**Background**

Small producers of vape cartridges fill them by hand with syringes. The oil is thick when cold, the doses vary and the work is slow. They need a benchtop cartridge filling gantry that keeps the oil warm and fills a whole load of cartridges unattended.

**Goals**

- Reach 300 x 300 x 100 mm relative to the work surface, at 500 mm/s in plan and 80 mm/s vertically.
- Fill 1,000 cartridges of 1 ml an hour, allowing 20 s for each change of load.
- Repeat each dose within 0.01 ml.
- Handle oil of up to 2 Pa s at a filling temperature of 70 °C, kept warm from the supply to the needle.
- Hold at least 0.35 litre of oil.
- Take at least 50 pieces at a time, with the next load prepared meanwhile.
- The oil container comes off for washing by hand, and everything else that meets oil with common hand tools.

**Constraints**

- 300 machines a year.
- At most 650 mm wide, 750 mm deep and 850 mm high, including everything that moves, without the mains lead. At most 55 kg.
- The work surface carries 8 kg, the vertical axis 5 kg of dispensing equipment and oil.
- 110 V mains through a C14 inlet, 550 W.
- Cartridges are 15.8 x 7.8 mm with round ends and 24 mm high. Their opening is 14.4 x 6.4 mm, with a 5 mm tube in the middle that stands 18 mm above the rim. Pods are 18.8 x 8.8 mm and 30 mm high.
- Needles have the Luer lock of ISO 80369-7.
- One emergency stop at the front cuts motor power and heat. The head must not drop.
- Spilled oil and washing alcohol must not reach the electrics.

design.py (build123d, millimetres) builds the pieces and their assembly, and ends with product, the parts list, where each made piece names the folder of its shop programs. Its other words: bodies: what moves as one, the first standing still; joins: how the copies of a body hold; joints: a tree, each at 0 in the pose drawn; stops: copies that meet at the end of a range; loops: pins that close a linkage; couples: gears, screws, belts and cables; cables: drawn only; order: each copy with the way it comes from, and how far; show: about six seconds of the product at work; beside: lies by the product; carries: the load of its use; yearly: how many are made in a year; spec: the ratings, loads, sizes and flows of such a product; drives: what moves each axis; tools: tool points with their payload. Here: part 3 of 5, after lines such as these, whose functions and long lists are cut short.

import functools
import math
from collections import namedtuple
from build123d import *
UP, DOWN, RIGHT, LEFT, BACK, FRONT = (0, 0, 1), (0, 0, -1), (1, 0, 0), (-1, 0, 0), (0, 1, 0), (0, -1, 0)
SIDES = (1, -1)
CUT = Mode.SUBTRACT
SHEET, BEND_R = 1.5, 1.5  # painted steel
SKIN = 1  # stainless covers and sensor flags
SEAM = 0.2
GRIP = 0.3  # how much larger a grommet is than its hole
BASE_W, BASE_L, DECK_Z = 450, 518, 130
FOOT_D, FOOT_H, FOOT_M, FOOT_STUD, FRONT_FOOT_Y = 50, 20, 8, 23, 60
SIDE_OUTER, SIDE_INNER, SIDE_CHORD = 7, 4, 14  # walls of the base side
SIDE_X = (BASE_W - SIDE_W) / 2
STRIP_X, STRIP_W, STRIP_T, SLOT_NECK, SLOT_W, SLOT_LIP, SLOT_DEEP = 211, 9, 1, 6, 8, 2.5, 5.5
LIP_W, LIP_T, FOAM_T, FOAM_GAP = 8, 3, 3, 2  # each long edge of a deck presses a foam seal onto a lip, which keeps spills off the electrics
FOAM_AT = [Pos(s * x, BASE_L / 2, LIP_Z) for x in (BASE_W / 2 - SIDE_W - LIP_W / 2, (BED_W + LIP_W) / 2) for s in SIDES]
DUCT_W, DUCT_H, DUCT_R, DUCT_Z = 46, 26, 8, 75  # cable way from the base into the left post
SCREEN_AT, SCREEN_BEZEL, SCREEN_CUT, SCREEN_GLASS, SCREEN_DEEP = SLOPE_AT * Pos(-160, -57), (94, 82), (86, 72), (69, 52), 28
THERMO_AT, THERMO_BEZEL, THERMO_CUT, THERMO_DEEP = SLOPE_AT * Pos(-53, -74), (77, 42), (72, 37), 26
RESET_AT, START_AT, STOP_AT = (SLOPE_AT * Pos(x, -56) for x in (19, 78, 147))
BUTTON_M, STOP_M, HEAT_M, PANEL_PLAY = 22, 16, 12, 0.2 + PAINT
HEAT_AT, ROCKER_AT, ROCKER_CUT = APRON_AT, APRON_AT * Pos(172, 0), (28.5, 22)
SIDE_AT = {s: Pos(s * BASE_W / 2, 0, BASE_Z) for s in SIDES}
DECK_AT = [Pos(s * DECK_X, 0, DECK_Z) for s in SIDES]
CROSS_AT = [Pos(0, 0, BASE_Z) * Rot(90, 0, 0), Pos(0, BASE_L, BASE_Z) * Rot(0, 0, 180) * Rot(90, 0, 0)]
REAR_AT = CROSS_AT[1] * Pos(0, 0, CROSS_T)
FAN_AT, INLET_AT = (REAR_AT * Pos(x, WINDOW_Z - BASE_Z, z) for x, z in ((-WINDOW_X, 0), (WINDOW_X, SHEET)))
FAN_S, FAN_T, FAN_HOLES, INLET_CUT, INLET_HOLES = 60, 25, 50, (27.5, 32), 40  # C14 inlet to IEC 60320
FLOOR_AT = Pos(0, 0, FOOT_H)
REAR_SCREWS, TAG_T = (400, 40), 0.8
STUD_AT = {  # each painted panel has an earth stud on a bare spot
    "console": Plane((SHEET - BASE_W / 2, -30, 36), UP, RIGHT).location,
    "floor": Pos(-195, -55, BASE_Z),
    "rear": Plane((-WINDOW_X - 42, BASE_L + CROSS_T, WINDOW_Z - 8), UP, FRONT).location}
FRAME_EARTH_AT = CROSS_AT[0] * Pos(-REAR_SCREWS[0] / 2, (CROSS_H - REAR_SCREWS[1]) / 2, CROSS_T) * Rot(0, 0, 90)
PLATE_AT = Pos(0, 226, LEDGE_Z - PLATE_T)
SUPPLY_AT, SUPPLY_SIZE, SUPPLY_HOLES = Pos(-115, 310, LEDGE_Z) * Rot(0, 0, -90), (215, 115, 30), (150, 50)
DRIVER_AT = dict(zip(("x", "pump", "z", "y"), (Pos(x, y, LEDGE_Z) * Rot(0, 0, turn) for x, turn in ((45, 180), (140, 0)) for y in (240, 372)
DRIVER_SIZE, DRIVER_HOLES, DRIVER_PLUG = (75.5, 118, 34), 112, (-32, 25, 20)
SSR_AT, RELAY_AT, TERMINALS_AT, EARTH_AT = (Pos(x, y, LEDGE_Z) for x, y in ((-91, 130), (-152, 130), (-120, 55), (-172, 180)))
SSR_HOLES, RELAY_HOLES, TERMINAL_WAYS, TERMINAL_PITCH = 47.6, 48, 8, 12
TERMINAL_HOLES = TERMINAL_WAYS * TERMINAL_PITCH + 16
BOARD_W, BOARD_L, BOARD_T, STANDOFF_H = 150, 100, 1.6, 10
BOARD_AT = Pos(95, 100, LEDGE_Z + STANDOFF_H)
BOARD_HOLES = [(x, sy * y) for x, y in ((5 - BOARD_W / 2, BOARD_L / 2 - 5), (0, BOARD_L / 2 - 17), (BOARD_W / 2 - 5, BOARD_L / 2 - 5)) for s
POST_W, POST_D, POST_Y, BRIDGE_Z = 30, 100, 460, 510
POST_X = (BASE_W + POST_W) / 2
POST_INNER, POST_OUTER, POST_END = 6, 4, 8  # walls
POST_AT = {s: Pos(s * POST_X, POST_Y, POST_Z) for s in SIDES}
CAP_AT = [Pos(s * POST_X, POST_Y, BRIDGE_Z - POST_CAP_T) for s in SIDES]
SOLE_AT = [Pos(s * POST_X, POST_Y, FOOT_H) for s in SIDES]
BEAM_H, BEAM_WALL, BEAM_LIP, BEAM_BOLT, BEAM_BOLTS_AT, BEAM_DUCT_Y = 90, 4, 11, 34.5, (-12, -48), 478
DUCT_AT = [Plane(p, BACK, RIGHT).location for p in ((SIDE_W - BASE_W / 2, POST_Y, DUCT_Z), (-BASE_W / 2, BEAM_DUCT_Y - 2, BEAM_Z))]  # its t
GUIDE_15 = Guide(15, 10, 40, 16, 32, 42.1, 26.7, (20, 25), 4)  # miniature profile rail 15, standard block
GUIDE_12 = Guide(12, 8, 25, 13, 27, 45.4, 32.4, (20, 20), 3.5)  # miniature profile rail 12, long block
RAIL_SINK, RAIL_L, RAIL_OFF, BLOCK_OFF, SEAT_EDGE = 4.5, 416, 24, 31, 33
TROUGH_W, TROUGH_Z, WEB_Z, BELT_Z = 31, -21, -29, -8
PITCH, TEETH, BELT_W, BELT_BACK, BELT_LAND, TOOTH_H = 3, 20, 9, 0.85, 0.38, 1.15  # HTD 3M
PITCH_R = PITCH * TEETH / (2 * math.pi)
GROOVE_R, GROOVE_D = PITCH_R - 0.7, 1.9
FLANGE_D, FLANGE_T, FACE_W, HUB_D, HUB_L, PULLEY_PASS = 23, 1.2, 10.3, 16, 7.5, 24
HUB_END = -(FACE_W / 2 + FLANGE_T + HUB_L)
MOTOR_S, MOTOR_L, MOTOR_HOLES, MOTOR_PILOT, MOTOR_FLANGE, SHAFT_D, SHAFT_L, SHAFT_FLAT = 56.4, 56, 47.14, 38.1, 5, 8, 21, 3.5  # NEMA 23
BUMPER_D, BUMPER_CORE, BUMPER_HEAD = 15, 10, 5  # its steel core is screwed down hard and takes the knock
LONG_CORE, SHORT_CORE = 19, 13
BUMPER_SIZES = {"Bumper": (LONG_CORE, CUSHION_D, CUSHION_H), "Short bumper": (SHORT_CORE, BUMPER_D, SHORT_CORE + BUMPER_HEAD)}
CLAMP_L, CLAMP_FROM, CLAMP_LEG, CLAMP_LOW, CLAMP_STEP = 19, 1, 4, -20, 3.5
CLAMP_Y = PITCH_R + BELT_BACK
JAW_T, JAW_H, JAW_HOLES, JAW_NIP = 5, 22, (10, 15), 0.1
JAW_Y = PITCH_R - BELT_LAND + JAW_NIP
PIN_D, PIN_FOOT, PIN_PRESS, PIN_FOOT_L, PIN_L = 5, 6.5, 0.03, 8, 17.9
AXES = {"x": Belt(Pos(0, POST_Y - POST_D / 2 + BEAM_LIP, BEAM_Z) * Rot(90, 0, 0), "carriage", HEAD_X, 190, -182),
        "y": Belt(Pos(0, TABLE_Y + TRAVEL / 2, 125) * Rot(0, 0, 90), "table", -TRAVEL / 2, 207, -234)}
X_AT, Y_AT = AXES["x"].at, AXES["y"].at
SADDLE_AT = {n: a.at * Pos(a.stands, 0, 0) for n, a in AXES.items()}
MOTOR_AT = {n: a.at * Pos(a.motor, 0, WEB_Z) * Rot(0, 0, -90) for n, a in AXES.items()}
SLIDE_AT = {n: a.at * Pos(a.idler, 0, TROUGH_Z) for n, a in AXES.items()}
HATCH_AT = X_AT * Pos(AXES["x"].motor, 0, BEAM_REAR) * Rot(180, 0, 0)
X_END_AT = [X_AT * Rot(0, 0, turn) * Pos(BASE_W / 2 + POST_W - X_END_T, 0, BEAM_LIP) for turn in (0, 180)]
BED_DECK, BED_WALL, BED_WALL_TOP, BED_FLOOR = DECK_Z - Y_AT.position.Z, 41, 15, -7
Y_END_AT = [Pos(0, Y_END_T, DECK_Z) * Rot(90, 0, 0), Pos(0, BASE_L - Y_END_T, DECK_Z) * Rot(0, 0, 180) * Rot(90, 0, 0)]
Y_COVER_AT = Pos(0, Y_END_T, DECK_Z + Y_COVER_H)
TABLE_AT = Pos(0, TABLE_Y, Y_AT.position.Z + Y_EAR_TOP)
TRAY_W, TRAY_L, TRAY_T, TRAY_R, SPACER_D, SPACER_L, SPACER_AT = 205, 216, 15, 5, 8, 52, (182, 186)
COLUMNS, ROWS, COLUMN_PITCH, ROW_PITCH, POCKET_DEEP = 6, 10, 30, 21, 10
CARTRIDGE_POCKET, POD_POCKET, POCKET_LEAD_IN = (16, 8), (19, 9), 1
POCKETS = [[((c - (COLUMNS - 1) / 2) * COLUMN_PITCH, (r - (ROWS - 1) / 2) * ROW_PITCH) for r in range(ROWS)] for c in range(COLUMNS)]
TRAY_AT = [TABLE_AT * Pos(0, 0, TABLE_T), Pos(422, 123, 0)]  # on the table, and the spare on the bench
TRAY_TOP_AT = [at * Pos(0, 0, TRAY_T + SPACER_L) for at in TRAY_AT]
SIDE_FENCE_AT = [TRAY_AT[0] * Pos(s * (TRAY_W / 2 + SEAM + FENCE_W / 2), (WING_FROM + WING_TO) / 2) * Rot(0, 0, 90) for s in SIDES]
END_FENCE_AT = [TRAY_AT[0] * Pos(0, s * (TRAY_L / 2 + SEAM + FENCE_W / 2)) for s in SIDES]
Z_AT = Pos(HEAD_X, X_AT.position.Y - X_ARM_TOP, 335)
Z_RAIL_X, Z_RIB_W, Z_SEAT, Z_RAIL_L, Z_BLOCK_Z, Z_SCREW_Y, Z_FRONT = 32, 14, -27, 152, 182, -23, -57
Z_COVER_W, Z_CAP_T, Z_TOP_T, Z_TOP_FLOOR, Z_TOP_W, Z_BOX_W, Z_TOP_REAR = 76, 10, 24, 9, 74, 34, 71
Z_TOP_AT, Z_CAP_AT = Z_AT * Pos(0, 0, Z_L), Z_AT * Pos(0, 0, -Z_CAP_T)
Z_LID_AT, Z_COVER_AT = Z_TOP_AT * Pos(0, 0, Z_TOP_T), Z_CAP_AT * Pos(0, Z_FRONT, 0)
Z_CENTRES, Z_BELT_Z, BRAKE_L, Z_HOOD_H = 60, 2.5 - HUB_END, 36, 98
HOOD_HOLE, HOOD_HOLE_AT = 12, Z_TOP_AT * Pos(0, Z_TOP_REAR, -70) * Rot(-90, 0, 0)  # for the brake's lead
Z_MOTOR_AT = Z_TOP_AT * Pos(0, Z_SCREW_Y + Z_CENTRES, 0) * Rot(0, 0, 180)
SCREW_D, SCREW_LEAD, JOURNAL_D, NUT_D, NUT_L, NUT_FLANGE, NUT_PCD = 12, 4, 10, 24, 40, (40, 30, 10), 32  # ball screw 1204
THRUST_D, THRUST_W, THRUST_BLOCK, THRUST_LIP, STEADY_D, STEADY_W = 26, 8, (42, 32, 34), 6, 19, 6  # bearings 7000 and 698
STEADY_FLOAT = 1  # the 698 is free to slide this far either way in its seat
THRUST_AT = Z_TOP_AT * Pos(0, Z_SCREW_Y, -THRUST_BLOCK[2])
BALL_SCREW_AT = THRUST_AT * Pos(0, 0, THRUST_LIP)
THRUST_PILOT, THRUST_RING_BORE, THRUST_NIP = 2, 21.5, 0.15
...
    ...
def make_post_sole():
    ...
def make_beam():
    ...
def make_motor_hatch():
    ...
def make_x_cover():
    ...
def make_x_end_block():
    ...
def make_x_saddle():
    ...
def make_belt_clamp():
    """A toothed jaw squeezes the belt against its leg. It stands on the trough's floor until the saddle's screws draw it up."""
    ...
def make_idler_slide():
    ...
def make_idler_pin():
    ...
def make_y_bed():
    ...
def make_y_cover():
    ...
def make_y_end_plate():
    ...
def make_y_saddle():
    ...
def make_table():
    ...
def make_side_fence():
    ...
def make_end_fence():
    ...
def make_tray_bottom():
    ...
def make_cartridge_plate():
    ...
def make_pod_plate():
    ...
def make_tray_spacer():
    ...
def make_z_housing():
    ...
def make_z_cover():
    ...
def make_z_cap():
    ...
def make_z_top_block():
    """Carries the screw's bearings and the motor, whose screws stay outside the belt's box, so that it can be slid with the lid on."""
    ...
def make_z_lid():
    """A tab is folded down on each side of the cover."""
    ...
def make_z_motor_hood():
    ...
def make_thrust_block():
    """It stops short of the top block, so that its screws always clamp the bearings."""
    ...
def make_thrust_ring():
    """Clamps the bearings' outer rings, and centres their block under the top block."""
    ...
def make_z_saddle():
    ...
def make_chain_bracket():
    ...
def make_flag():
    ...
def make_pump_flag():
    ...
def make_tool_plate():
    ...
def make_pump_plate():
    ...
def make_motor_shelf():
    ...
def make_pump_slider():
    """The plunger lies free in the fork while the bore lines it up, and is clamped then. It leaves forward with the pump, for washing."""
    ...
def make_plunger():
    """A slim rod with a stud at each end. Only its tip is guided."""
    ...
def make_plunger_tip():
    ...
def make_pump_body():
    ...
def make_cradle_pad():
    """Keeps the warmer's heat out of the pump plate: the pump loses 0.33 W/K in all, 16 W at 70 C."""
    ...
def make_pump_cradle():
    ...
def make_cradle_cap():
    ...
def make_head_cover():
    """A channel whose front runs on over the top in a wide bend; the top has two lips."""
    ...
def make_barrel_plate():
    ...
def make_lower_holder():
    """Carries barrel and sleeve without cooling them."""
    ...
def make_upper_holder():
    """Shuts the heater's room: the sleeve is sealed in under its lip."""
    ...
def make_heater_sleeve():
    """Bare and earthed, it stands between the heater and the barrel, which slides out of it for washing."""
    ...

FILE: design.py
def make_plug_box():
    with BuildPart() as box:
        with BuildSketch(Plane.XZ):
            patch(-BOX_W / 2, BOX_W / 2, 0, BOX_H)
            patch(BOX_WALL - BOX_W / 2, BOX_W / 2 - BOX_WALL, BOX_WALL, BOX_H - BOX_WALL, CUT)
        extrude(amount=-BOX_D)
        drill([BOX_AT.inverse() * at for at in PLUG_AT], PLUG_M, BOX_WALL)
        drill([BOX_AT.inverse() * BOX_HOLE_AT * Pos(0, 0, BOX_WALL)], BOX_HOLE, BOX_WALL)
    return box.part


def make_plug_box_lid():
    with BuildPart() as lid:
        with BuildSketch(Plane.XZ.offset(-BOX_D)):
            patch(-BOX_W / 2, BOX_W / 2, 0, BOX_H, r=1)
        extrude(amount=-BOX_LID)
        clear_for(BOX_AT, "plug box")
    return lid.part


def make_jacket():
    half = JACKET_IN / 2 + SKIN
    with BuildPart() as jacket:
        extrude(folded([(-half, HOLDER_REAR - 0.5), (-half, -half), (half, -half), (half, HOLDER_REAR - 0.5)], SKIN, [JACKET_R] * 2), JACKET_H)
        clear_for(JACKET_AT, "jacket")
    return jacket.part


def make_barrel_tube():
    """Its top is threaded M54 x 1.5 for the lid."""
    inside = BARREL_D - 2 * BARREL_WALL
    with BuildPart() as tube:
        add(turned((inside, 0), (BARREL_D, 0), (BARREL_D, BARREL_L - 1), (BARREL_D - 2, BARREL_L), (inside, BARREL_L)))
    return tube.part


def make_barrel_cone():
    top, inside, core = SPIGOT_L + CONE_H, BARREL_D - 2 * BARREL_WALL - 0.1, round(G14 - G14_PITCH, 1)
    with BuildPart() as cone:
        add(turned((G14, 0), (SPIGOT_D - 1, 0), (SPIGOT_D, 0.5), (SPIGOT_D, SPIGOT_L), (BARREL_D, SPIGOT_L), (BARREL_D, top), (inside, top), (inside, top + 2),
                   (inside - 2, top + 2), (2 * OUTLET_D, SPIGOT_L + 4), (OUTLET_D + 0.5, SPIGOT_L + 4), (OUTLET_D + 0.5, VALVE_THREAD + 3.5), (core, VALVE_THREAD + 3.5),
                   (core, VALVE_THREAD + 1), (G14, VALVE_THREAD + 1)))
    return cone.part


def make_barrel_lid():
    relief = BARREL_D + 0.4
    with BuildPart() as lid:
        add(turned((BARREL_D, 0), (LID_D - 1, 0), (LID_D, 0.5), (LID_D, LID_H - 1.5), (LID_D - 3, LID_H), (G18, LID_H), (G18, LID_THREAD),
                   (relief, LID_THREAD), (relief, LID_THREAD - 3), (BARREL_D, LID_THREAD - 3)))
    return lid.part


# ---- Bought: screws, bearings, guides and drives
def hexagon(af, z0, z1, mode=Mode.ADD):
    """A hexagonal prism of the open part, along z."""
    with BuildSketch(Plane.XY.offset(z0)) as section:
        RegularPolygon(af / 2, 6, major_radius=False)
    extrude(section.sketch, z1 - z0, mode=mode)


@functools.cache
def make_screw(head, m, length):
    tip = [(m, 0.12 * m - length), (0.76 * m, -length), (0, -length)]
    cap_d, cap_key = {3: (5.5, 2.5), 4: (7, 3), 5: (8.5, 4), 6: (10, 5)}[m]
    small_key = {3: 2, 4: 2.5, 5: 3, 6: 4}[m]
    outline, top, key, deep = {
        CAP: ([(0, m), (0.9 * cap_d, m), (cap_d, 0.9 * m), (cap_d, 0), (m, 0)], m, cap_key, 0.55 * m),
        BUTTON: ([(0, 0.55 * m), (0.8 * m, 0.55 * m), (1.4 * m, 0.39 * m), (1.73 * m, 0.22 * m), (1.9 * m, 0.08 * m), (1.9 * m, 0), (m, 0)], 0.55 * m, small_key, 0.33 * m),
        SUNK: ([(0, 0), (2.24 * m, 0), (m, -0.62 * m)], 0, small_key, 0.44 * m),
        GRUB: ([(0, 0), (m, 0)], 0, m / 2, 0.39 * length)}[head]
    with BuildPart() as screw:
        add(turned(*outline, *tip))
        hexagon(key, top - deep, top, CUT)
    return screw.part


@functools.cache
def make_nut(m):
    af, hex_h, height = {3: (5.5, 2.4, 4), 4: (7, 3.2, 5)}[m]
    with BuildPart() as nut:
        hexagon(af, 0, hex_h)
        add(turned((0, hex_h), (0.94 * af, hex_h), (0.8 * af, height), (0, height)))
        disc(m, 0, height, CUT)
    return nut.part


def make_thumb_screw():
    with BuildPart() as screw:
        add(turned((0, 11.5), (19, 11.5), (20, 11), (20, 7.5), (10, 7.5), (10, 0), (THUMB_M, 0), (THUMB_M, 0.6 - THUMB_L), (THUMB_M - 1.2, -THUMB_L), (0, -THUMB_L)))
        with PolarLocations(10.3, 24):
            disc(1.4, 7.5, 11.5, CUT)
    return screw.part


def make_ring(inside, outside, length):
    return turned((inside, 0), (outside, 0), (outside, length), (inside, length))


def make_inner_ring(inside, outside, width):
    return make_ring(inside, inside + 0.32 * (outside - inside), width)


def make_outer_ring(inside, outside, width):
    """With the balls and the shields, which lie a little below its faces."""
    start, rim = inside + 0.32 * (outside - inside) + 0.1, outside - 0.28 * (outside - inside)
    return turned((start, 0.3), (rim, 0.3), (rim, 0), (outside, 0), (outside, width), (rim, width), (rim, width - 0.3), (start, width - 0.3))


def rail_section(guide, play):
    w, h = guide.w / 2 + play, guide.h
    with BuildSketch(Plane.YZ) as section:
        Polygon((0, -play), (w, -play), (w, 0.45 * h), (w - 1, 0.58 * h), (w - 1, 0.68 * h), (w, 0.8 * h), (w, h + play), (0, h + play), align=None)
        mirror(about=Plane.YZ)
    return section.sketch


def make_rail(guide, length):
    with BuildPart() as rail:
        extrude(rail_section(guide, 0), length / 2, both=True)
        bore(seats(HERE, UP, rail_holes(guide, length)), (6, -RAIL_SINK), (6, 0), (3.5, 0), (3.5, guide.h))
    return rail.part


def make_rail_block(guide):
    half, low = guide.block_w / 2, guide.top / 4
    with BuildPart() as carriage:
        block(-guide.steel_l / 2, guide.steel_l / 2, -half, half, low, guide.top)
        block(-guide.block_l / 2, guide.block_l / 2, 0.5 - half, half - 0.5, low, guide.top - 0.6)
        extrude(rail_section(guide, 0.1), guide.block_l, both=True, mode=CUT)
        drill(seats(HERE, UP, four(*guide.holes, guide.top)), 3, guide.deep)
    return carriage.part


def make_bumper(core, d, h):
    """The rubber round the core and the screw's head."""
    top = core + BUMPER_HEAD
    return turned((BUMPER_CORE, top - h), (d, top - h), (d, top), (8.7, top), (8.7, core), (BUMPER_CORE, core))


def make_stepper():
    """A 57 mm stepper behind its flange at z = 0; the leads leave at -y."""
    with BuildPart() as motor:
        with BuildSketch() as outline:
            Rectangle(MOTOR_S, MOTOR_S)
            chamfer(outline.vertices(), 3)
        extrude(amount=-MOTOR_L)
        with BuildSketch(Plane.XY.offset(-MOTOR_FLANGE)):
            with GridLocations(MOTOR_S, MOTOR_S, 2, 2):
                RectangleRounded(19, 19, 4.8)
        extrude(amount=-MOTOR_L, mode=CUT)
        disc(MOTOR_PILOT, 0, 1.6)
        disc(SHAFT_D + 0.2, -MOTOR_L + 6, 1.6, CUT)
        drill(seats(HERE, UP, four(MOTOR_HOLES, MOTOR_HOLES, 0)), CLEAR[4], MOTOR_FLANGE)
    return motor.part


def shaft_flats(z0, z1):
    block(SHAFT_FLAT, SHAFT_D, -SHAFT_D, SHAFT_D, z0, z1, CUT)
    block(-SHAFT_D, SHAFT_D, SHAFT_FLAT, SHAFT_D, z0, z1, CUT)


def make_stepper_shaft():
    with BuildPart() as shaft:
        add(turned((0, 7 - MOTOR_L), (SHAFT_D, 7 - MOTOR_L), (SHAFT_D, SHAFT_L - 0.5), (SHAFT_D - 1, SHAFT_L), (0, SHAFT_L)))
        shaft_flats(3, SHAFT_L)
    return shaft.part


def make_brake():
    return turned((0, -MOTOR_L), (54, -MOTOR_L), (54, -MOTOR_L - BRAKE_L + 2), (50, -MOTOR_L - BRAKE_L), (0, -MOTOR_L - BRAKE_L))


def toothed_wheel():
    """The teeth and flanges of a pulley in the open part, about z = 0."""
    with BuildSketch() as teeth:
        Circle(PITCH_R - BELT_LAND)
        with PolarLocations(GROOVE_R, TEETH):
            Circle(GROOVE_D / 2, mode=CUT)
    extrude(teeth.sketch, FACE_W / 2, both=True)
    for s in SIDES:
        disc(FLANGE_D, s * FACE_W / 2, s * (FACE_W / 2 + FLANGE_T))


def make_pulley():
    with BuildPart() as pulley:
        toothed_wheel()
        disc(HUB_D, HUB_END, HUB_END + HUB_L)
        disc(SHAFT_D, HUB_END, FACE_W, CUT)
        drill([p for turn in (0, 90) for p in seats(Rot(0, 0, turn), RIGHT, [(HUB_D / 2, 0, HUB_END + HUB_L / 2)])], 4, HUB_D / 2)
    return pulley.part


def make_idler():
    with BuildPart() as idler:
        toothed_wheel()
        bore([Pos(0, 0, FACE_W)], (10.99, 0), (10.99, FACE_W + 5), (9.6, FACE_W + 5), (9.6, 2 * FACE_W))
    return idler.part


def make_belt(centres):
    """Round two like pulleys, at the origin and at x = centres."""
    def point(s, rise):
        lap, s = divmod(s, centres + math.pi * PITCH_R)
        turn, r = max(s - centres, 0) / PITCH_R, PITCH_R + rise
        x, y = min(s, centres) + r * math.sin(turn), r * math.cos(turn)
        return (centres - x, -y) if lap % 2 else (x, y)
    tooth = [(-0.85, 0), (-0.5, TOOTH_H - 0.2), (0, TOOTH_H), (0.5, TOOTH_H - 0.2), (0.85, 0)]
    with BuildPart() as belt:
        with BuildSketch():
            with Locations((centres / 2, 0)):
                SlotCenterToCenter(centres, 2 * (PITCH_R + BELT_BACK))
            Polygon(*[point(k * PITCH + u, -BELT_LAND - deep) for k in range(2 * centres // PITCH + TEETH) for u, deep in tooth][::-1], align=None, mode=CUT)
        extrude(amount=BELT_W / 2, both=True)
    return belt.part


def make_belt_jaw():
    with BuildPart() as jaw:
        with BuildSketch(Plane.XY.offset(BELT_Z)):
            patch(-CLAMP_L / 2, CLAMP_L / 2, JAW_Y - JAW_T, JAW_Y)
            with Locations((0, GROOVE_R)):
                with GridLocations(PITCH, 0, CLAMP_L // PITCH + 1, 1):
                    Circle(GROOVE_D / 2, mode=CUT)
        extrude(amount=JAW_H / 2, both=True)
        tap_for(SADDLE_AT["x"], "x jaw", through=CLAMP_Y - JAW_Y + JAW_T)
    return jaw.part


def make_ball_screw():
    """The shoulder under the thrust bearings lies at z = 0."""
    foot, neck = Z_AT.position.Z - STEADY_FLOAT - BALL_SCREW_AT.position.Z, THRUST_BLOCK[2] - THRUST_LIP
    top, seat = neck + Z_TOP_T - 2, SHAFT_D + 0.007  # the steady bearing's seat is ground to k5
    with BuildPart() as screw:
        add(turned((0, foot - STEADY_W), (SHAFT_D - 1, foot - STEADY_W), (seat, foot - STEADY_W + 0.5), (seat, foot), (SCREW_D - 1, foot), (SCREW_D, foot + 0.5),
                   (SCREW_D, 0), (JOURNAL_D, 0), (JOURNAL_D, neck), (SHAFT_D, neck), (SHAFT_D, top - 0.5), (SHAFT_D - 1, top), (0, top)))
        shaft_flats(neck + 3, top)
    return screw.part


def make_ball_nut():
    d, flats, t = NUT_FLANGE
    with BuildPart() as nut:
        with BuildSketch():
            Circle(d / 2)
            Rectangle(d, flats, mode=Mode.INTERSECT)
            with PolarLocations(NUT_PCD / 2, 4, start_angle=45):
                Circle(CLEAR[4] / 2, mode=CUT)
        extrude(amount=-t)
        add(turned((0, 0), (NUT_D, 0), (NUT_D, NUT_L - t - 0.8), (NUT_D - 1.6, NUT_L - t), (0, NUT_L - t)))
        disc(SCREW_D + 0.4, -t, NUT_L, CUT)
    return nut.part


def make_lock_nut():
    with BuildPart() as nut:
        hexagon(16, 1, 8)
        disc(14.5, 0, 1)
        disc(JOURNAL_D, 0, 8, CUT)
    return nut.part

def make_pump_motor():
    with BuildPart() as motor:
        with BuildSketch() as outline:
            Rectangle(PUMP_MOTOR_S, PUMP_MOTOR_S)
            chamfer(outline.vertices(), 4.5)
        extrude(amount=-PUMP_MOTOR_L)
        disc(PUMP_PILOT, 0, 2)
        disc(LEAD_D + 0.2, 6 - PUMP_MOTOR_L, 2, CUT)
        drill(seats(HERE, UP, four(PUMP_MOTOR_HOLES, PUMP_MOTOR_HOLES, 0)), 3, 4.5)
    return motor.part


def make_lead_screw():
    return turned((0, 7 - PUMP_MOTOR_L), (LEAD_D, 7 - PUMP_MOTOR_L), (LEAD_D, LEAD_L - 0.8), (LEAD_D - 1.6, LEAD_L), (0, LEAD_L))


def make_lead_nut():
    with BuildPart() as nut:
        add(turned((LEAD_D + 0.1, -10), (10.2, -10), (10.2, 0), (22, 0), (22, 3.5), (10.2, 3.5), (10.2, 5), (LEAD_D + 0.1, 5)))
        with PolarLocations(8, 4, start_angle=45):
            Cylinder(3.5 / 2, 7, mode=CUT)
    return nut.part


def make_sensor():
    with BuildPart() as sensor:
        block(-7, 15, -6.5, 6.5, 0, 3)
        for s in SIDES:
            block(-7, 0, s * 2.5, s * 6.5, 3, 9.5)
        drill(seats(HERE, UP, SENSOR_HOLES), 3.2, 3)
    return sensor.part


def make_foot():
    return turned((0, -FOOT_H), (FOOT_D - 8, -FOOT_H), (FOOT_D, -2), (0, -2))


def make_foot_stud():
    return turned((0, -2), (FOOT_D, -2), (FOOT_D, 0), (FOOT_M, 0), (FOOT_M, FOOT_STUD - 1), (FOOT_M - 2, FOOT_STUD), (0, FOOT_STUD))


# ---- Bought: drag chain. A link's z points into the loop; its pins lie at x = 0, its eyes one pitch on.
def link_cheeks(x, reach, eyes):
    """A pair of round-ended cheeks of the open part, with pins or with eyes."""
    middle = (LINK_W + LINK_IN) / 4
    y0, y1 = (middle + 0.15, LINK_W / 2) if eyes else (LINK_IN / 2, middle - 0.15)
    for s in SIDES:
        block(x, x + reach, s * y0, s * y1, -LINK_H / 2, LINK_H / 2)
        with Locations(Pos(x, 0, 0) * Rot(-90 * s, 0, 0)):
            disc(LINK_H, y0, y1)
            if eyes:
                disc(7.3, y0, y1, CUT)
            else:
                disc(7, y1, LINK_W / 2 - 0.3)


def link_frame(x0, x1, floor_from, floor_to):
    """The full-width middle of a link, and the cover on the loop's outside."""
    for s in SIDES:
        block(x0, x1, s * LINK_IN / 2, s * LINK_W / 2, -LINK_H / 2, LINK_H / 2)
    block(x0, x1, -LINK_IN / 2, LINK_IN / 2, -LINK_H / 2, 2.5 - LINK_H / 2)
    block(floor_from, floor_to, 0.3 - LINK_IN / 2, LINK_IN / 2 - 0.3, -LINK_H / 2, 2.5 - LINK_H / 2)


def make_chain_link():
    neck = LINK_H / 2 + 0.5
    with BuildPart() as link:
        link_cheeks(0, neck, False)
        link_cheeks(LINK_PITCH, -neck, True)
        link_frame(neck, LINK_PITCH - neck, 0.5, LINK_PITCH - 0.5)
        block(6, LINK_PITCH - neck, -LINK_IN / 2, LINK_IN / 2, LINK_H / 2 - 2.5, LINK_H / 2)
    return link.part


def chain_end(way, name, at):
    neck = LINK_H / 2 + 0.5
    with BuildPart() as end:
        link_cheeks(0, way * neck, way < 0)
        link_frame(way * neck, way * LINK_TAIL, way * 0.5, way * LINK_TAIL)
        block(way * (neck + 6), way * LINK_TAIL, -LINK_W / 2, LINK_W / 2, -LINK_H / 2 - LINK_PAD, -LINK_H / 2)
        clear_for(at, name)
    return end.part


def make_fixed_end():
    return chain_end(-1, "fixed end", FIXED_END_AT)


def make_moving_end():
    return chain_end(1, "moving end", MOVING_END_AT)


def make_cable_clamp():
    with BuildPart() as clamp:
        with BuildSketch(Plane.YZ):
            Rectangle(LINK_IN, LINK_H - 5)
            for d, lane, layer in IN_CHAIN.values():
                with Locations(((lane - 3) * LANE, -layer * LAYER)):
                    Circle(0.95 * d / 2, mode=CUT)
        extrude(amount=4, both=True)
    return clamp.part


def make_edge_grommet(w, l, r, wall):
    with BuildPart() as grommet:
        for grow, z, amount, mode in ((2, 0, 1, Mode.ADD), (GRIP / 2, 0, -wall, Mode.ADD), (-0.7, 1, -wall - 1, CUT)):
            with BuildSketch(Plane.XY.offset(z)):
                RectangleRounded(w + 2 * grow, l + 2 * grow, r + grow)
            extrude(amount=amount, mode=mode)
    return grommet.part


def make_round_grommet():
    rim, neck = HOOD_HOLE + 4, HOOD_HOLE + GRIP
    return turned((8, -2), (rim, -2), (rim, 0), (neck, 0), (neck, SHEET), (rim, SHEET), (rim, SHEET + 2), (8, SHEET + 2))


def make_head_socket():
    with BuildPart() as socket:
        hexagon(PLUG_D, 0, SOCKET_HEX)
        disc(PLUG_M, -BOX_WALL, SOCKET_NOSE)
    return socket.part


def make_head_plug():
    return turned((PLUG_M, PLUG_FROM), (PLUG_D, PLUG_FROM), (PLUG_D, 16), (13, 16), (13, PLUG_TO - 11), (9, PLUG_TO - 8), (9, PLUG_TO), (0, PLUG_TO), (0, SOCKET_NOSE), (PLUG_M, SOCKET_NOSE))


def make_lead_clip():
    outside = CLIP_D / 2 + 1
    with BuildPart() as clip:
        with BuildSketch():
            Circle(outside)
            patch(0, CLIP_EAR + CLIP_W / 2, -outside, CLIP_T - outside)
            Circle(CLIP_D / 2, mode=CUT)
        extrude(amount=CLIP_W / 2, both=True)
        clear_for(CLIP_AT[1], "housing clip")
    return clip.part


# ---- Bought: oil path and heating
def make_vent():
    with BuildPart() as vent:
        hexagon(13, 0, 7)
        add(turned((0, -5), (G18, -5), (G18, 0), (11, 0), (11, 12), (8, 13), (8, 15), (13, 15), (13, 17), (0, 17)))
        disc(3, -5, 17, CUT)
    return vent.part


def make_ball_valve():
    half = VALVE_L / 2
    with BuildPart() as valve:
        hexagon(18, -half, half - VALVE_THREAD)
        disc(G14, 0, half)
        with Locations(Rot(0, 0, 30) * Rot(0, -90, 0)):
            disc(9, 0, 12)
            disc(5.1, 0, 12, CUT)
            Sphere(BALL_D / 2 + 0.05, mode=CUT)
        disc(OUTLET_D, -half, half, CUT)
        disc(G14, -half, VALVE_THREAD - half, CUT)
    return valve.part


def make_valve_handle():
    """With its stem and ball."""
    with BuildPart() as handle:
        Sphere(BALL_D / 2)
        disc(5, 0, 12)
        Cylinder(OUTLET_D / 2, BALL_D, rotation=(0, 90, 0), mode=CUT)
        disc(12, 12, 16)
        with BuildSketch(Plane.XZ) as wing:
            patch(-20, 6, 14, 26, r=2.5)
        extrude(amount=2.5, both=True)
    return handle.part


def make_elbow():
    """Its bent tail swivels in the threaded stem."""
    end = HOSE_FROM + ELBOW_TAIL
    with BuildPart() as elbow:
        disc(20, ELBOW_RISE - 8, ELBOW_RISE)
        with PolarLocations(10.3, 24):  # knurled, to be undone by hand
            disc(1.4, ELBOW_RISE - 8, ELBOW_RISE, CUT)
        disc(G14, ELBOW_RISE, ELBOW_RISE + VALVE_THREAD - 0.5)
        disc(ELBOW_D, ELBOW_R, ELBOW_RISE)
        disc(ELBOW_BORE, ELBOW_R, ELBOW_RISE + VALVE_THREAD, CUT)
        with BuildSketch(Plane.XY.offset(ELBOW_R)):
            Circle(ELBOW_D / 2)
            Circle(ELBOW_BORE / 2, mode=CUT)
        revolve(axis=Axis((ELBOW_R, 0, ELBOW_R), FRONT), revolution_arc=90)
        with Locations(Rot(0, 90, 0)):
            add(turned((ELBOW_BORE, ELBOW_R), (ELBOW_D, ELBOW_R), (ELBOW_D, HOSE_FROM), (BARB_D, HOSE_FROM), (BARB_D, end - 2), (BARB_D - 1, end), (ELBOW_BORE, end)))
    return elbow.part


def make_inlet_valve():
    length = -BARREL_X - HOSE_FROM - HOSE_L - BODY_FLAT
    end = length + INLET_TAIL
    with BuildPart() as valve:
        hexagon(14, 0, length)
        add(turned((0, 1 - PORT_DEEP), (G18, 1 - PORT_DEEP), (G18, length), (BARB_D, length), (BARB_D, end - 2), (BARB_D - 1, end), (0, end)))
        disc(INLET_BORE, -PORT_DEEP, end, CUT)
    return valve.part


def make_hose_tie():
    with BuildPart() as tie:
        disc(TIE_D + 2, 0, TIE_W)
        block(-2.2, 2.2, 0, TIE_D / 2 + 4, -1, TIE_W + 1)
        disc(TIE_D, 0, TIE_W, CUT)
        for z0, z1 in ((-1, 0), (TIE_W, TIE_W + 1)):
            disc(HOSE_WARMER_D, z0, z1, CUT)
    return tie.part


def make_outlet_valve():
    """Ends in a 6 % Luer cone with its lock collar, to ISO 80369-7."""
    with BuildPart() as valve:
        hexagon(14, -10, 0)
        add(turned((0, PORT_DEEP - 1), (G18, PORT_DEEP - 1), (G18, -10), (4.45, -10), (4, -17.5), (0, -17.5)))
        add(turned((LUER_D, -10), (10.5, -10), (10.5, LUER_TO), (LUER_D, LUER_TO)))
        with BuildSketch(Plane.XY.offset(LUG_TO)) as crests:
            Circle(LUER_D / 2 + 0.5)
            Circle(LUER_CREST / 2, mode=CUT)
            Rectangle(2 * LUER_D, LUER_LUG, mode=Mode.INTERSECT)
        extrude(crests.sketch, -1)
        disc(2.4, -18, PORT_DEEP, CUT)
    return valve.part


def make_needle_hub():
    with BuildPart() as hub:
        add(turned((4.39, LUG_FROM), (6.5, LUG_FROM), (5.5, -19), (3, -23), (1.65, -23), (1.65, -19.5), (3.9, -18.5), (4, -17.5)))
        with BuildSketch(Plane.XY.offset(LUG_TO)) as lugs:
            Circle(LUER_D / 2 - 0.1)
            Circle(5 / 2, mode=CUT)
            Rectangle(LUER_D, LUER_LUG, mode=Mode.INTERSECT)
        extrude(lugs.sketch, LUG_FROM - LUG_TO)
    return hub.part


def make_needle():
    return turned((1.2, -19.5), (1.65, -19.5), (1.65, NEEDLE_TIP - BODY_Z), (1.2, NEEDLE_TIP - BODY_Z))


def make_seal():
    """An O-ring, drawn round; its groove squeezes it by 15 %."""
    with BuildPart() as seal:
        Torus((SEAL_BORE + SEAL_CORD) / 2, SEAL_CORD / 2)
    return seal.part


def make_wrap(inside, t):
    """A layer round the sleeve, open at the rear for cut-out and probe."""
    with BuildPart() as wrap:
        add(make_ring(inside, inside + 2 * t, WRAP_L))
        block(-WRAP_GAP / 2, WRAP_GAP / 2, 0, inside, 0, WRAP_L, CUT)
    return wrap.part


def make_cut_out():
    with BuildPart() as switch:
        block(-3.75, 3.75, -2, 4, 0, 20)
        disc(SLEEVE_D, 0, 20, CUT, y=-SLEEVE_D / 2)
    return switch.part


def make_rod(d, length):
    with BuildPart() as rod:
        disc(d, 0, length)
        chamfer(rod.edges().filter_by(GeomType.CIRCLE), d / 10)
    return rod.part


# ---- Bought: console
def panel_case(bezel, cut, deep, rim):
    """Bezel, case and two spring clips of a panel device, in the open part."""
    with BuildSketch() as face:
        RectangleRounded(*bezel, 2)
    extrude(face.sketch, rim)
    w, h = cut[0] / 2 - 0.1, cut[1] / 2 - 0.1
    block(-w, w, -h, h, -deep, 0)
    for s in SIDES:
        with BuildSketch(Plane.XZ) as clip:
            Polygon(*[(s * w, -SHEET), (s * w, -10), (s * (w + 0.7), -SHEET)][::s], align=None)
        extrude(clip.sketch, h / 3, both=True)


def make_touchscreen():
    with BuildPart() as case:
        panel_case(SCREEN_BEZEL, SCREEN_CUT, SCREEN_DEEP, 4)
        chamfer(case.edges().group_by(Axis.Z)[-1], 1.5)
        block(-SCREEN_GLASS[0] / 2, SCREEN_GLASS[0] / 2, 1 - SCREEN_GLASS[1] / 2, 1 + SCREEN_GLASS[1] / 2, 1.5, 4, CUT)
        drill([Pos(x, 34, 4) for x in (10, 20, 30)], 3.5, 0.8)
    return case.part


def make_pane(w, h, t):
    with BuildPart() as pane:
        block(-w / 2, w / 2, -h / 2, h / 2, 0, t)
    return pane.part


def make_temperature_controller():
    with BuildPart() as case:
        panel_case(THERMO_BEZEL, THERMO_CUT, THERMO_DEEP, 4)
        chamfer(case.edges().group_by(Axis.Z)[-1], 1)
        block(-34, 34, -16, 16, 3, 4, CUT)
    return case.part


def make_controller_keys():
    with BuildPart() as keys:
        with BuildSketch():
            with Locations((-25, 11), (-25, 0), (-25, -11), (25, -11)):
                RectangleRounded(7, 5.5, 1.5)
        extrude(amount=0.8)
    return keys.part


def make_push_button(m, head, deep):
    """A flush steel button, with the groove of its light ring."""
    with BuildPart() as button:
        add(turned((0, -deep), (m - 3, -deep), (m - 3, -14), (m, -14), (m, 0), (head, 0), (head, 1), (head - 2, 2.2), (0.8 * head, 2.2), (0.8 * head, 0.5),
                   (0.6 * head, 0.5), (0.6 * head, 2.5), (0, 2.5)))
    return button.part


def make_panel_nut(m):
    with BuildPart() as nut:
        hexagon(m + 3, -SHEET - 3, -SHEET)
        disc(m, -SHEET - 3, 0, CUT)
    return nut.part


def make_stop_body():
    return turned((0, -30), (STOP_M - 0.5, -30), (STOP_M - 0.5, -10), (STOP_M, -10), (STOP_M, 0), (20, 0), (20, 5), (13, 6), (13, 13), (0, 13))


def make_stop_head():
    with BuildPart() as head:
        disc(30, 13, 25)
        fillet(head.edges().group_by(Axis.Z)[-1], 6)
        with PolarLocations(15.6, 12):
            disc(3, 13, 25, CUT)
    return head.part


def make_rocker_frame():
    with BuildPart() as frame:
        panel_case((31, 25), ROCKER_CUT, 17, 2.2)
        block(-12, 12, -9, 9, 0, 2.2, CUT)
    return frame.part


def make_rocker():
    with BuildPart() as rocker:
        with BuildSketch(Plane.XZ):
            Polygon((-11.8, 0), (11.8, 0), (11.8, 2.8), (0, 3.2), (-11, 6.5), align=None)
        extrude(amount=8.8, both=True)
    return rocker.part


# ---- Bought: electrics
def make_inlet():
    with BuildPart() as inlet:
        with BuildSketch():
            RectangleRounded(31, 36, 3)
            SlotOverall(INLET_HOLES + 10, 12)
        extrude(amount=3)
        with BuildSketch():
            RectangleRounded(INLET_CUT[0] - 0.3, INLET_CUT[1] - 0.3, 2)
        extrude(amount=-36)
        block(-12, 12, -3, 13, -13, 3, CUT)
        block(-11, 11, -14, -7, 2, 3, CUT)
        for x, y in ((-7, 3), (7, 3), (0, 7)):
            block(x - 1, x + 1, y - 2, y + 2, -13, 0)
        clear_for(INLET_AT, "inlet")
    return inlet.part


def make_fan():
    with BuildPart() as fan:
        with BuildSketch():
            RectangleRounded(FAN_S, FAN_S, 4)
            Circle(FAN_S / 2 - 1.5, mode=CUT)
        extrude(amount=-FAN_T)
        disc(30, -3, 0)
        with PolarLocations(21, 3):
            block(-8, 8, -1.5, 1.5, -3, 0)
        drill(seats(HERE, UP, four(FAN_HOLES, FAN_HOLES, 0)), 4.3, FAN_T)
    return fan.part


def make_fan_rotor():
    with BuildPart() as rotor:
        disc(30, 2 - FAN_T, -3)
        with Locations(*[Rot(0, 0, 360 * k / 7) * Pos(20, 0, -13) * Rot(35, 0, 0) for k in range(7)]):
            Box(13, 1.2, 18)
    return rotor.part


def make_supply():
    l, w, h = SUPPLY_SIZE
    with BuildPart() as supply:
        block(-l / 2, l / 2, -w / 2, w / 2, 0, h)
        block(l / 2 - 17, l / 2, -w / 2, w / 2, 18, h, CUT)
        with Locations((l / 2 - 8, 0, 18)):
            with GridLocations(0, 9.5, 1, 10):
                block(-7, 7, -0.6, 0.6, 0, 6)
        with Locations((-55, 0, h)):
            with GridLocations(6, 0, 9, 1):
                block(-2, 2, -25, 25, -1, 0, CUT)
        drill(seats(HERE, DOWN, four(*SUPPLY_HOLES, 0)), 4, 4)
    return supply.part


def flanged_case(holes, w, l, h):
    """A case of the open part on a foot with two holes along x."""
    block(-holes / 2 - 6, holes / 2 + 6, -w / 2, w / 2, 0, 3)
    block(-l / 2, l / 2, -w / 2, w / 2, 0, h)
    drill([Pos(s * holes / 2, 0, 3) for s in SIDES], CLEAR[4], 3)


def make_driver():
    w, l, h = DRIVER_SIZE
    with BuildPart() as driver:
        block(-w / 2, w / 2, -l / 2 - 1, l / 2 + 1, 0, 3)
        block(12 - w / 2, w / 2, 8 - l / 2, l / 2 - 8, 0, h)
        with Locations((6, 0, h)):
            with GridLocations(7, 0, 8, 1):
                block(-2, 2, -l / 2, l / 2, -5, 0, CUT)
        drill([Pos(0, s * DRIVER_HOLES / 2, 3) for s in SIDES], CLEAR[4], 3)
    return driver.part


def make_driver_plugs():
    x, y, h = DRIVER_PLUG
    with BuildPart() as plugs:
        for s in SIDES:
            block(-DRIVER_SIZE[0] / 2, 12 - DRIVER_SIZE[0] / 2, s * y - 16, s * y + 16, 3, h)
    return plugs.part


def make_solid_state_relay():
    with BuildPart() as relay:
        flanged_case(SSR_HOLES, 45, SSR_HOLES + 12, 23)
        for s in SIDES:
            block(s * (SSR_HOLES / 2 - 5), s * SSR_HOLES, -5, 5, 3, 23, CUT)
    return relay.part


def make_stop_relay():
    with BuildPart() as relay:
        flanged_case(RELAY_HOLES, 34, 36, 32)
    return relay.part


def make_terminal_strip():
    with BuildPart() as strip:
        flanged_case(TERMINAL_HOLES, 24, TERMINAL_WAYS * TERMINAL_PITCH + 4, 18)
        with Locations((0, 0, 18)):
            with GridLocations(TERMINAL_PITCH, 0, TERMINAL_WAYS, 1):
                block(-5, 5, -12, 12, -6, 0, CUT)
    return strip.part


def make_earth_tag():
    with BuildPart() as tag:
        with BuildSketch():
            Circle(4.5)
            patch(0, 16, -3.15, 3.15)
            Circle(4.3 / 2, mode=CUT)
        extrude(amount=TAG_T)
    return tag.part


def make_standoff():
    with BuildPart() as standoff:
        hexagon(5.5, -STANDOFF_H, 0)
        disc(3, -STANDOFF_H, 0, CUT)
    return standoff.part


# ---- The work: cartridges and pods
def cup(pocket, height):
    """An open tank that fits the pocket, in the open part."""
    with BuildSketch() as outside:
        SlotOverall(pocket[0] - SEAM, pocket[1] - SEAM)
    extrude(outside.sketch, height)
    with BuildSketch(Plane.XY.offset(2)) as inside:
        SlotOverall(pocket[0] - 1.6, pocket[1] - 1.6)
    extrude(inside.sketch, height, mode=CUT)


def make_cartridge():
    with BuildPart() as cartridge:
        cup(CARTRIDGE_POCKET, POCKET_DEEP + 14)
    return cartridge.part


def make_pod():
    with BuildPart() as pod:
        cup(POD_POCKET, POCKET_DEEP + 20)
        disc(4, 0, POCKET_DEEP + 20)
    return pod.part


def screw_name(screws):
    return f"{HEAD_NAMES[screws.head]} M{screws.m}x{screws.length}"


def fitted(head, m, length):
    """Every screw of this size, in the order of SCREWS."""
    return [seat * make_screw(head, m, length) for screws in SCREWS.values() if screws[:3] == (head, m, length) for seat in screws.seats]


def nutted(m):
    """Every nut of this size, in the order of NUTS."""
    return [seat * Pos(0, 0, -SCREWS[name].grip) * Rot(180, 0, 0) * make_nut(m) for name in NUTS[m] for seat in SCREWS[name].seats]


def copies(places, shape):
    return [at * shape for at in places]


if __name__ == "__main__":
    feet = [Pos(s * x, y, FOOT_H) for x, y in ((SIDE_X - 1, FRONT_FOOT_Y), (POST_X, POST_Y)) for s in SIDES]
    idlers = [a.at * Pos(a.idler, 0, BELT_Z) for a in AXES.values()]
    idler_bearings = [at * Pos(0, 0, z) for at in idlers for z in (-5, 0)]
    thrust_bearings = [BALL_SCREW_AT * Pos(0, 0, k * THRUST_W) for k in (0, 1)]
    steady_bearing = Z_AT * Pos(0, Z_SCREW_Y, -STEADY_FLOAT - STEADY_W)
    cartridges = [TRAY_TOP_AT[0] * Pos(x, y, TRAY_T - POCKET_DEEP) for column in POCKETS[:3] for x, y in column]
    pods = [TRAY_TOP_AT[1] * Pos(x, y, TRAY_T - POCKET_DEEP) for x, y in POCKETS[0][::-1]]
    hose_at = ELBOW_AT * Rot(0, 90, 0) * Pos(0, 0, HOSE_FROM)
    walls = {"x": POST_END, "y": BED_WALL_TOP - BED_FLOOR, "z": SENSOR_LIFT - Z_SEAT, "pump": SENSOR_LIFT + BACK_T}
    bumpers, short_bumpers = BUMPER_AT["x"] + BUMPER_AT["y"], BUMPER_AT["z"] + BUMPER_AT["pump"]
    pod = make_pod()
    washers = [PLUNGER_AT * Pos(0, 0, z) for z in (-WASHER_T, PLUNGER_L, PLUNGER_L + WASHER_T + FORK_T)]
    assembly = Compound(children=[
        SIDE_AT[1] * make_right_side(),  # Right side-1
        SIDE_AT[-1] * make_left_side(),  # Left side-1
        *copies([Pos(s * STRIP_X, 0, DECK_Z) for s in SIDES], make_slot_strip()),  # Slot strip
        *copies(DECK_AT, make_deck()),  # Deck
        *copies(FOAM_AT, make_pane(LIP_W, BASE_L, FOAM_T)),  # Deck seal
        *copies(CROSS_AT, make_cross_member()),  # Cross member
        make_console(),  # Console-1
        FLOOR_AT * make_floor(),  # Floor-1
        REAR_AT * make_rear_panel(),  # Rear panel-1
        *copies(feet, make_foot()),  # Foot
        *copies(feet, make_foot_stud()),  # Foot stud
        POST_AT[1] * make_right_post(),  # Right post-1
        POST_AT[-1] * make_left_post(),  # Left post-1
        *copies(CAP_AT, make_post_cap()),  # Post cap
        *copies(SOLE_AT, make_post_sole()),  # Post sole
        X_AT * make_beam(),  # Beam-1
        HATCH_AT * make_motor_hatch(),  # Motor hatch-1
        X_AT * make_x_cover(),  # X cover-1
        *copies(X_END_AT, make_x_end_block()),  # X end block
        SADDLE_AT["x"] * make_x_saddle(),  # X saddle-1
        Y_AT * make_y_bed(),  # Y bed-1
        Y_COVER_AT * make_y_cover(),  # Y cover-1
        *copies(Y_END_AT, make_y_end_plate()),  # Y end plate
        SADDLE_AT["y"] * make_y_saddle(),  # Y saddle-1
        *copies(RAIL_AT["x"] + RAIL_AT["y"], make_rail(GUIDE_15, RAIL_L)),  # Long rail
        *copies(BLOCK_AT["x"] + BLOCK_AT["y"], make_rail_block(GUIDE_15)),  # Long rail block
        *copies(MOTOR_AT.values(), make_stepper()),  # Axis motor
        *copies([a.at * Pos(a.motor, 0, WEB_Z) for a in AXES.values()], make_stepper_shaft()),  # Axis motor shaft
        *copies(PULLEY_AT.values(), make_pulley()),  # Pulley
        *copies(SLIDE_AT.values(), make_idler_slide()),  # Idler slide
        *copies(SLIDE_AT.values(), make_idler_pin()),  # Idler pin
        *copies(idlers, make_idler()),  # Idler
        *copies(idler_bearings, make_inner_ring(PIN_D, 11, 5)),  # Idler inner ring
        *copies(idler_bearings, make_outer_ring(PIN_D, 11, 5)),  # Idler outer ring
        idlers[0] * make_belt(AXES["x"].motor - AXES["x"].idler),  # X belt-1
        idlers[1] * make_belt(AXES["y"].motor - AXES["y"].idler),  # Y belt-1
        *copies(SADDLE_AT.values(), make_belt_clamp()),  # Belt clamp
        *copies(SADDLE_AT.values(), make_belt_jaw()),  # Belt jaw
        *copies(bumpers, make_bumper(*BUMPER_SIZES["Bumper"])),  # Bumper
        *copies(bumpers, make_ring(5.3, BUMPER_CORE, LONG_CORE)),  # Bumper core
        *copies(short_bumpers, make_bumper(*BUMPER_SIZES["Short bumper"])),  # Short bumper
        *copies(short_bumpers, make_ring(5.3, BUMPER_CORE, SHORT_CORE)),  # Short bumper core
        *copies(SENSOR_AT.values(), make_sensor()),  # Home sensor
        *copies([SENSOR_AT[n] * Pos(x, y, -SENSOR_LIFT) for n in ("z", "pump") for x, y, _ in SENSOR_HOLES], make_ring(3.2, 6, SENSOR_LIFT)),  # Sensor spacer
        *copies([FLAG_AT[n] for n in "xyz"], make_flag()),  # Flag
        FLAG_AT["pump"] * make_pump_flag(),  # Pump flag-1
        TABLE_AT * make_table(),  # Table-1
        *copies(SIDE_FENCE_AT, make_side_fence()),  # Side fence
        *copies(END_FENCE_AT, make_end_fence()),  # End fence
        *copies([at * Pos(0, 0, TRAY_T) * Rot(180, 0, 0) for at in TRAY_AT], make_tray_bottom()),  # Tray bottom
        *copies([at * Pos(p) for at in TRAY_AT for p in four(*SPACER_AT, TRAY_T)], make_tray_spacer()),  # Tray spacer
        TRAY_TOP_AT[0] * make_cartridge_plate(),  # Cartridge plate-1
        TRAY_TOP_AT[1] * make_pod_plate(),  # Pod plate-1
        *copies(cartridges, make_cartridge()),  # Cartridge tank
        *copies([at * Pos(0, 0, 2) for at in cartridges], make_ring(3, 5, POCKET_DEEP + 30)),  # Cartridge tube
        pods[0] * pod,  # Amber pod-1
        *copies(pods[1:3], pod),  # Blue pod
        *copies(pods[3:5], pod),  # Black pod
        pods[5] * pod,  # Red pod-1
        Z_AT * make_z_housing(),  # Z housing-1
        Z_COVER_AT * make_z_cover(),  # Z cover-1

        Z_CAP_AT * make_z_cap(),  # Z cap-1
        Z_TOP_AT * make_z_top_block(),  # Z top block-1
        Z_LID_AT * make_z_lid(),  # Z lid-1
        Z_TOP_AT * make_z_motor_hood(),  # Z motor hood-1
        THRUST_AT * make_thrust_block(),  # Thrust block-1
        THRUST_AT * Pos(0, 0, -Z_BUFFER_H) * make_ring(THRUST_RING_BORE + 0.5, THRUST_BLOCK[1], Z_BUFFER_H),  # Buffer ring-1
        BALL_SCREW_AT * Pos(0, 0, 2 * THRUST_W) * make_thrust_ring(),  # Thrust ring-1
        *copies(thrust_bearings, make_inner_ring(JOURNAL_D, THRUST_D, THRUST_W)),  # Thrust inner ring
        *copies(thrust_bearings, make_outer_ring(JOURNAL_D, THRUST_D, THRUST_W)),  # Thrust outer ring
        steady_bearing * make_inner_ring(SHAFT_D, STEADY_D, STEADY_W),  # Steady inner ring-1
        steady_bearing * make_outer_ring(SHAFT_D, STEADY_D, STEADY_W),  # Steady outer ring-1
        BALL_SCREW_AT * make_ball_screw(),  # Ball screw-1
        BALL_SCREW_AT * Pos(0, 0, 2 * THRUST_W) * make_lock_nut(),  # Lock nut-1
        NUT_AT * make_ball_nut(),  # Ball nut-1
        Z_MOTOR_AT * make_stepper(),  # Z motor-1
        Z_MOTOR_AT * make_brake(),  # Z brake-1
        Pos(Z_MOTOR_AT.position) * make_stepper_shaft(),  # Z motor shaft-1
        PULLEY_AT["z screw"] * Rot(0, 0, 90) * make_belt(Z_CENTRES),  # Z belt-1
        *copies(RAIL_AT["z"], make_rail(GUIDE_12, Z_RAIL_L)),  # Z rail
        *copies(Z_BLOCK_AT, make_rail_block(GUIDE_12)),  # Z rail block
        Z_SADDLE_AT * make_z_saddle(),  # Z saddle-1
        BRACKET_AT * make_chain_bracket(),  # Chain bracket-1
        FIXED_END_AT * make_fixed_end(),  # Chain fixed end-1
        *copies(LINK_AT, make_chain_link()),  # Chain link
        MOVING_END_AT * make_moving_end(),  # Chain moving end-1
        *copies([FIXED_END_AT * Pos(-17, 0, 0), MOVING_END_AT * Pos(17, 0, 0)], make_cable_clamp()),  # Cable clamp
        Pos(CHAIN_WAY_X, CHAIN_Y, BRIDGE_Z) * make_edge_grommet(CHAIN_WAY_L, LINK_IN, 5.5, BEAM_WALL),  # Edge grommet-1
        *copies(DUCT_AT, make_edge_grommet(DUCT_W, DUCT_H, DUCT_R, SIDE_INNER)),  # Duct grommet
        HOOD_HOLE_AT * make_round_grommet(),  # Hood grommet-1
        *copies(CLIP_AT, make_lead_clip()),  # Lead clip
        *copies([SENSOR_AT[n] * Pos(SENSOR_LEAD, 0, -wall) for n, wall in walls.items()], make_ring(3, LEAD_HOLE + GRIP, GROMMET_L)),  # Lead grommet
        TOOL_AT * make_tool_plate(),  # Tool plate-1
        TOOL_AT * make_pump_plate(),  # Pump plate-1
        TOOL_AT * make_head_cover(),  # Head cover-1
        SHELF_AT * make_motor_shelf(),  # Motor shelf-1
        PUMP_MOTOR_AT * make_pump_motor(),  # Pump motor-1
        PUMP_MOTOR_AT * make_lead_screw(),  # Lead screw-1
        SLIDER_AT * Pos(0, 0, SLIDER_H) * make_lead_nut(),  # Lead nut-1
        RAIL_AT["pump"][0] * make_rail(GUIDE_12, PUMP_RAIL_L),  # Pump rail-1
        PUMP_BLOCK_AT * make_rail_block(GUIDE_12),  # Pump rail block-1
        SLIDER_AT * make_pump_slider(),  # Pump slider-1
        PLUNGER_AT * make_plunger(),  # Plunger-1
        TIP_AT * make_plunger_tip(),  # Plunger tip-1
        *copies(washers, make_ring(4.3, 9, WASHER_T)),  # Plunger washer
        washers[2] * Pos(0, 0, WASHER_T) * make_nut(PLUNGER_M),  # Plunger nut-1
        BODY_AT * make_pump_body(),  # Pump body-1
        TIP_AT * Pos(0, 0, SEAL_FROM + SEAL_W / 2) * make_seal(),  # Plunger seal-1
        CRADLE_AT * make_cradle_pad(),  # Cradle pad-1
        CRADLE_AT * make_pump_cradle(),  # Pump cradle-1
        CRADLE_AT * make_cradle_cap(),  # Cradle cap-1
        CRADLE_AT * Pos(*WARMER_AT) * make_rod(WARMER_D, WARMER_L),  # Pump warmer-1
        BODY_AT * Pos(-BODY_FLAT, 0, FEED_Z - BODY_Z) * Rot(0, -90, 0) * make_inlet_valve(),  # Inlet valve-1
        BODY_AT * make_outlet_valve(),  # Outlet valve-1
        BODY_AT * make_needle_hub(),  # Needle hub-1
        BODY_AT * make_needle(),  # Needle-1
        JACKET_AT * make_barrel_plate(),  # Barrel plate-1
        JACKET_AT * make_lower_holder(),  # Lower holder-1
        UPPER_HOLDER_AT * make_upper_holder(),  # Upper holder-1
        JACKET_AT * make_jacket(),  # Jacket-1
        SLEEVE_AT * make_heater_sleeve(),  # Heater sleeve-1
        THUMB_AT * make_thumb_screw(),  # Thumb screw-1
        BOX_AT * make_plug_box(),  # Plug box-1
        BOX_AT * make_plug_box_lid(),  # Plug box lid-1
        *copies([BOX_HOLE_AT * Pos(0, 0, (BOX_WALL - GROMMET_L) / 2), HEATER_HOLE_AT], make_ring(8, BOX_HOLE + GRIP, GROMMET_L)),  # Box grommet
        *copies(PLUG_AT, make_head_socket()),  # Head socket
        *copies(PLUG_AT, make_head_plug()),  # Head plug
        BARREL_AT * make_barrel_tube(),  # Barrel tube-1
        CONE_AT * make_barrel_cone(),  # Barrel cone-1
        LID_AT * make_barrel_lid(),  # Barrel lid-1
        LID_AT * Pos(0, 0, LID_H) * make_vent(),  # Vent-1
        WRAP_AT * make_wrap(SLEEVE_D, WRAP_T),  # Barrel heater-1
        WRAP_AT * make_wrap(SLEEVE_D + 2 * WRAP_T, LAGGING_T),  # Lagging-1
        CUT_OUT_AT * make_cut_out(),  # Thermal cut-out-1
        PROBE_AT * make_rod(3, 40),  # Thermocouple-1
        VALVE_AT * Rot(0, 0, -30) * make_ball_valve(),  # Ball valve-1
        VALVE_AT * Rot(0, -90, 0) * make_valve_handle(),  # Valve handle-1
        ELBOW_AT * make_elbow(),  # Elbow-1
        hose_at * make_ring(HOSE_BORE, HOSE_D, HOSE_L),  # Feed hose-1
        hose_at * make_ring(HOSE_D - SEAM, HOSE_WARMER_D, HOSE_L),  # Hose warmer-1
        *copies([hose_at * Pos(0, 0, z) for z in TIES], make_hose_tie()),  # Hose clip
        SCREEN_AT * make_touchscreen(),  # Touchscreen-1
        SCREEN_AT * Pos(0, 1, 1.5) * make_pane(*SCREEN_GLASS, 1.5),  # Touchscreen glass-1
        THERMO_AT * make_temperature_controller(),  # Temperature controller-1
        THERMO_AT * Pos(-1, 0, 3) * make_pane(34, 28, 0.5),  # Temperature display-1
        THERMO_AT * Pos(0, 0, 3) * make_controller_keys(),  # Temperature keys-1
        RESET_AT * make_push_button(BUTTON_M, 25, 30),  # Reset button-1
        RESET_AT * Pos(0, 0, 0.5) * make_ring(15, 20, 1.7),  # Reset light-1
        START_AT * make_push_button(BUTTON_M, 25, 30),  # Start button-1
        START_AT * Pos(0, 0, 0.5) * make_ring(15, 20, 1.7),  # Start light-1
        *copies([RESET_AT, START_AT], make_panel_nut(BUTTON_M)),  # Button nut
        STOP_AT * make_stop_body(),  # Stop button-1
        STOP_AT * make_stop_head(),  # Stop head-1
        STOP_AT * make_panel_nut(STOP_M),  # Stop nut-1
        HEAT_AT * make_push_button(HEAT_M, 15, 22),  # Heating switch-1
        HEAT_AT * make_panel_nut(HEAT_M),  # Heating switch nut-1
        ROCKER_AT * make_rocker_frame(),  # Power switch-1
        ROCKER_AT * make_rocker(),  # Power rocker-1
        INLET_AT * make_inlet(),  # Mains inlet-1
        FAN_AT * make_fan(),  # Fan-1
        FAN_AT * make_fan_rotor(),  # Fan rotor-1
        PLATE_AT * make_electrical_plate(),  # Electrical plate-1
        SUPPLY_AT * make_supply(),  # Power supply-1
        *copies(DRIVER_AT.values(), make_driver()),  # Stepper driver
        *copies(DRIVER_AT.values(), make_driver_plugs()),  # Driver plugs
        SSR_AT * make_solid_state_relay(),  # Heater relay-1
        RELAY_AT * make_stop_relay(),  # Stop relay-1
        TERMINALS_AT * make_terminal_strip(),  # Terminal strip-1
        *copies([EARTH_AT, HEAD_EARTH_AT, FRAME_EARTH_AT, *STUD_AT.values(), SLEEVE_EARTH_AT], make_earth_tag()),  # Earth tag
        *copies([BOARD_AT * Pos(p) for p in BOARD_HOLES], make_standoff()),  # Standoff
        BOARD_AT * make_motion_board(),  # Motion board-1
        *copies([seat * Pos(0, 0, -DOWEL_IN) for dowels in DOWELS.values() for seat in dowels.seats], make_rod(DOWEL_D, DOWEL_L)),  # Dowel
        *fitted(CAP, 3, 8),  # Cap screw M3x8
        *fitted(CAP, 3, 10),  # Cap screw M3x10
        *fitted(CAP, 3, 12),  # Cap screw M3x12
        *fitted(CAP, 3, 16),  # Cap screw M3x16
        *fitted(CAP, 4, 14),  # Cap screw M4x14
        *fitted(CAP, 4, 20),  # Cap screw M4x20
        *fitted(CAP, 4, 25),  # Cap screw M4x25
        *fitted(CAP, 4, 50),  # Cap screw M4x50
        *fitted(CAP, 5, 12),  # Cap screw M5x12
        *fitted(CAP, 5, 16),  # Cap screw M5x16
        *fitted(CAP, 5, 20),  # Cap screw M5x20
        *fitted(CAP, 5, 30),  # Cap screw M5x30
        *fitted(CAP, 6, 16),  # Cap screw M6x16
        *fitted(BUTTON, 3, 6),  # Button screw M3x6
        *fitted(BUTTON, 3, 8),  # Button screw M3x8
        *fitted(BUTTON, 3, 10),  # Button screw M3x10
        *fitted(BUTTON, 4, 5),  # Button screw M4x5
        *fitted(BUTTON, 4, 8),  # Button screw M4x8
        *fitted(BUTTON, 4, 10),  # Button screw M4x10
        *fitted(BUTTON, 4, 12),  # Button screw M4x12
        *fitted(BUTTON, 4, 35),  # Button screw M4x35
        *fitted(SUNK, 3, 8),  # Countersunk screw M3x8
        *fitted(SUNK, 3, 10),  # Countersunk screw M3x10
        *fitted(SUNK, 3, 30),  # Countersunk screw M3x30
        *fitted(SUNK, 4, 16),  # Countersunk screw M4x16
        *fitted(SUNK, 4, 25),  # Countersunk screw M4x25
        *fitted(SUNK, 5, 16),  # Countersunk screw M5x16
        *fitted(GRUB, 3, 5),  # Set screw M3x5
        *fitted(GRUB, 4, 4),  # Set screw M4x4
        *nutted(3),  # Nut M3
        *nutted(4),  # Nut M4
    ])


# ---- Pieces
EXTRUSION, PLATE, STEEL, STAINLESS, WETTED, ACETAL = "aluminium 6063-T6", "aluminium 6061-T6", "steel DC01", "stainless steel 304", "stainless steel 316", "acetal (POM)"
ANODISED, DARK, PAINTED, BRUSHED, WHITE = "anodised aluminium", "#55585a paint", "#d2d5d3 paint", "brushed stainless steel", "#f0f0ee plastic"


def made(material, finish, *names, **more):
    return {name: {"folder": name.lower().replace(" ", "_"), "material": material, "finish": finish, **more} for name in names}


def bought(name, material, finish, grams, **more):
    return {"bought": name, "material": material, "finish": finish, "grams": grams, **more}


def thread(male, d, start, end, pitch=None):
    """From start to end, which are points, or heights on the z axis."""
    start, end = ([0, 0, p] if isinstance(p, (int, float)) else list(p) for p in (start, end))
    return {"male": male, "d": d, "pitch": pitch or COARSE[d], "from": start, "to": end}
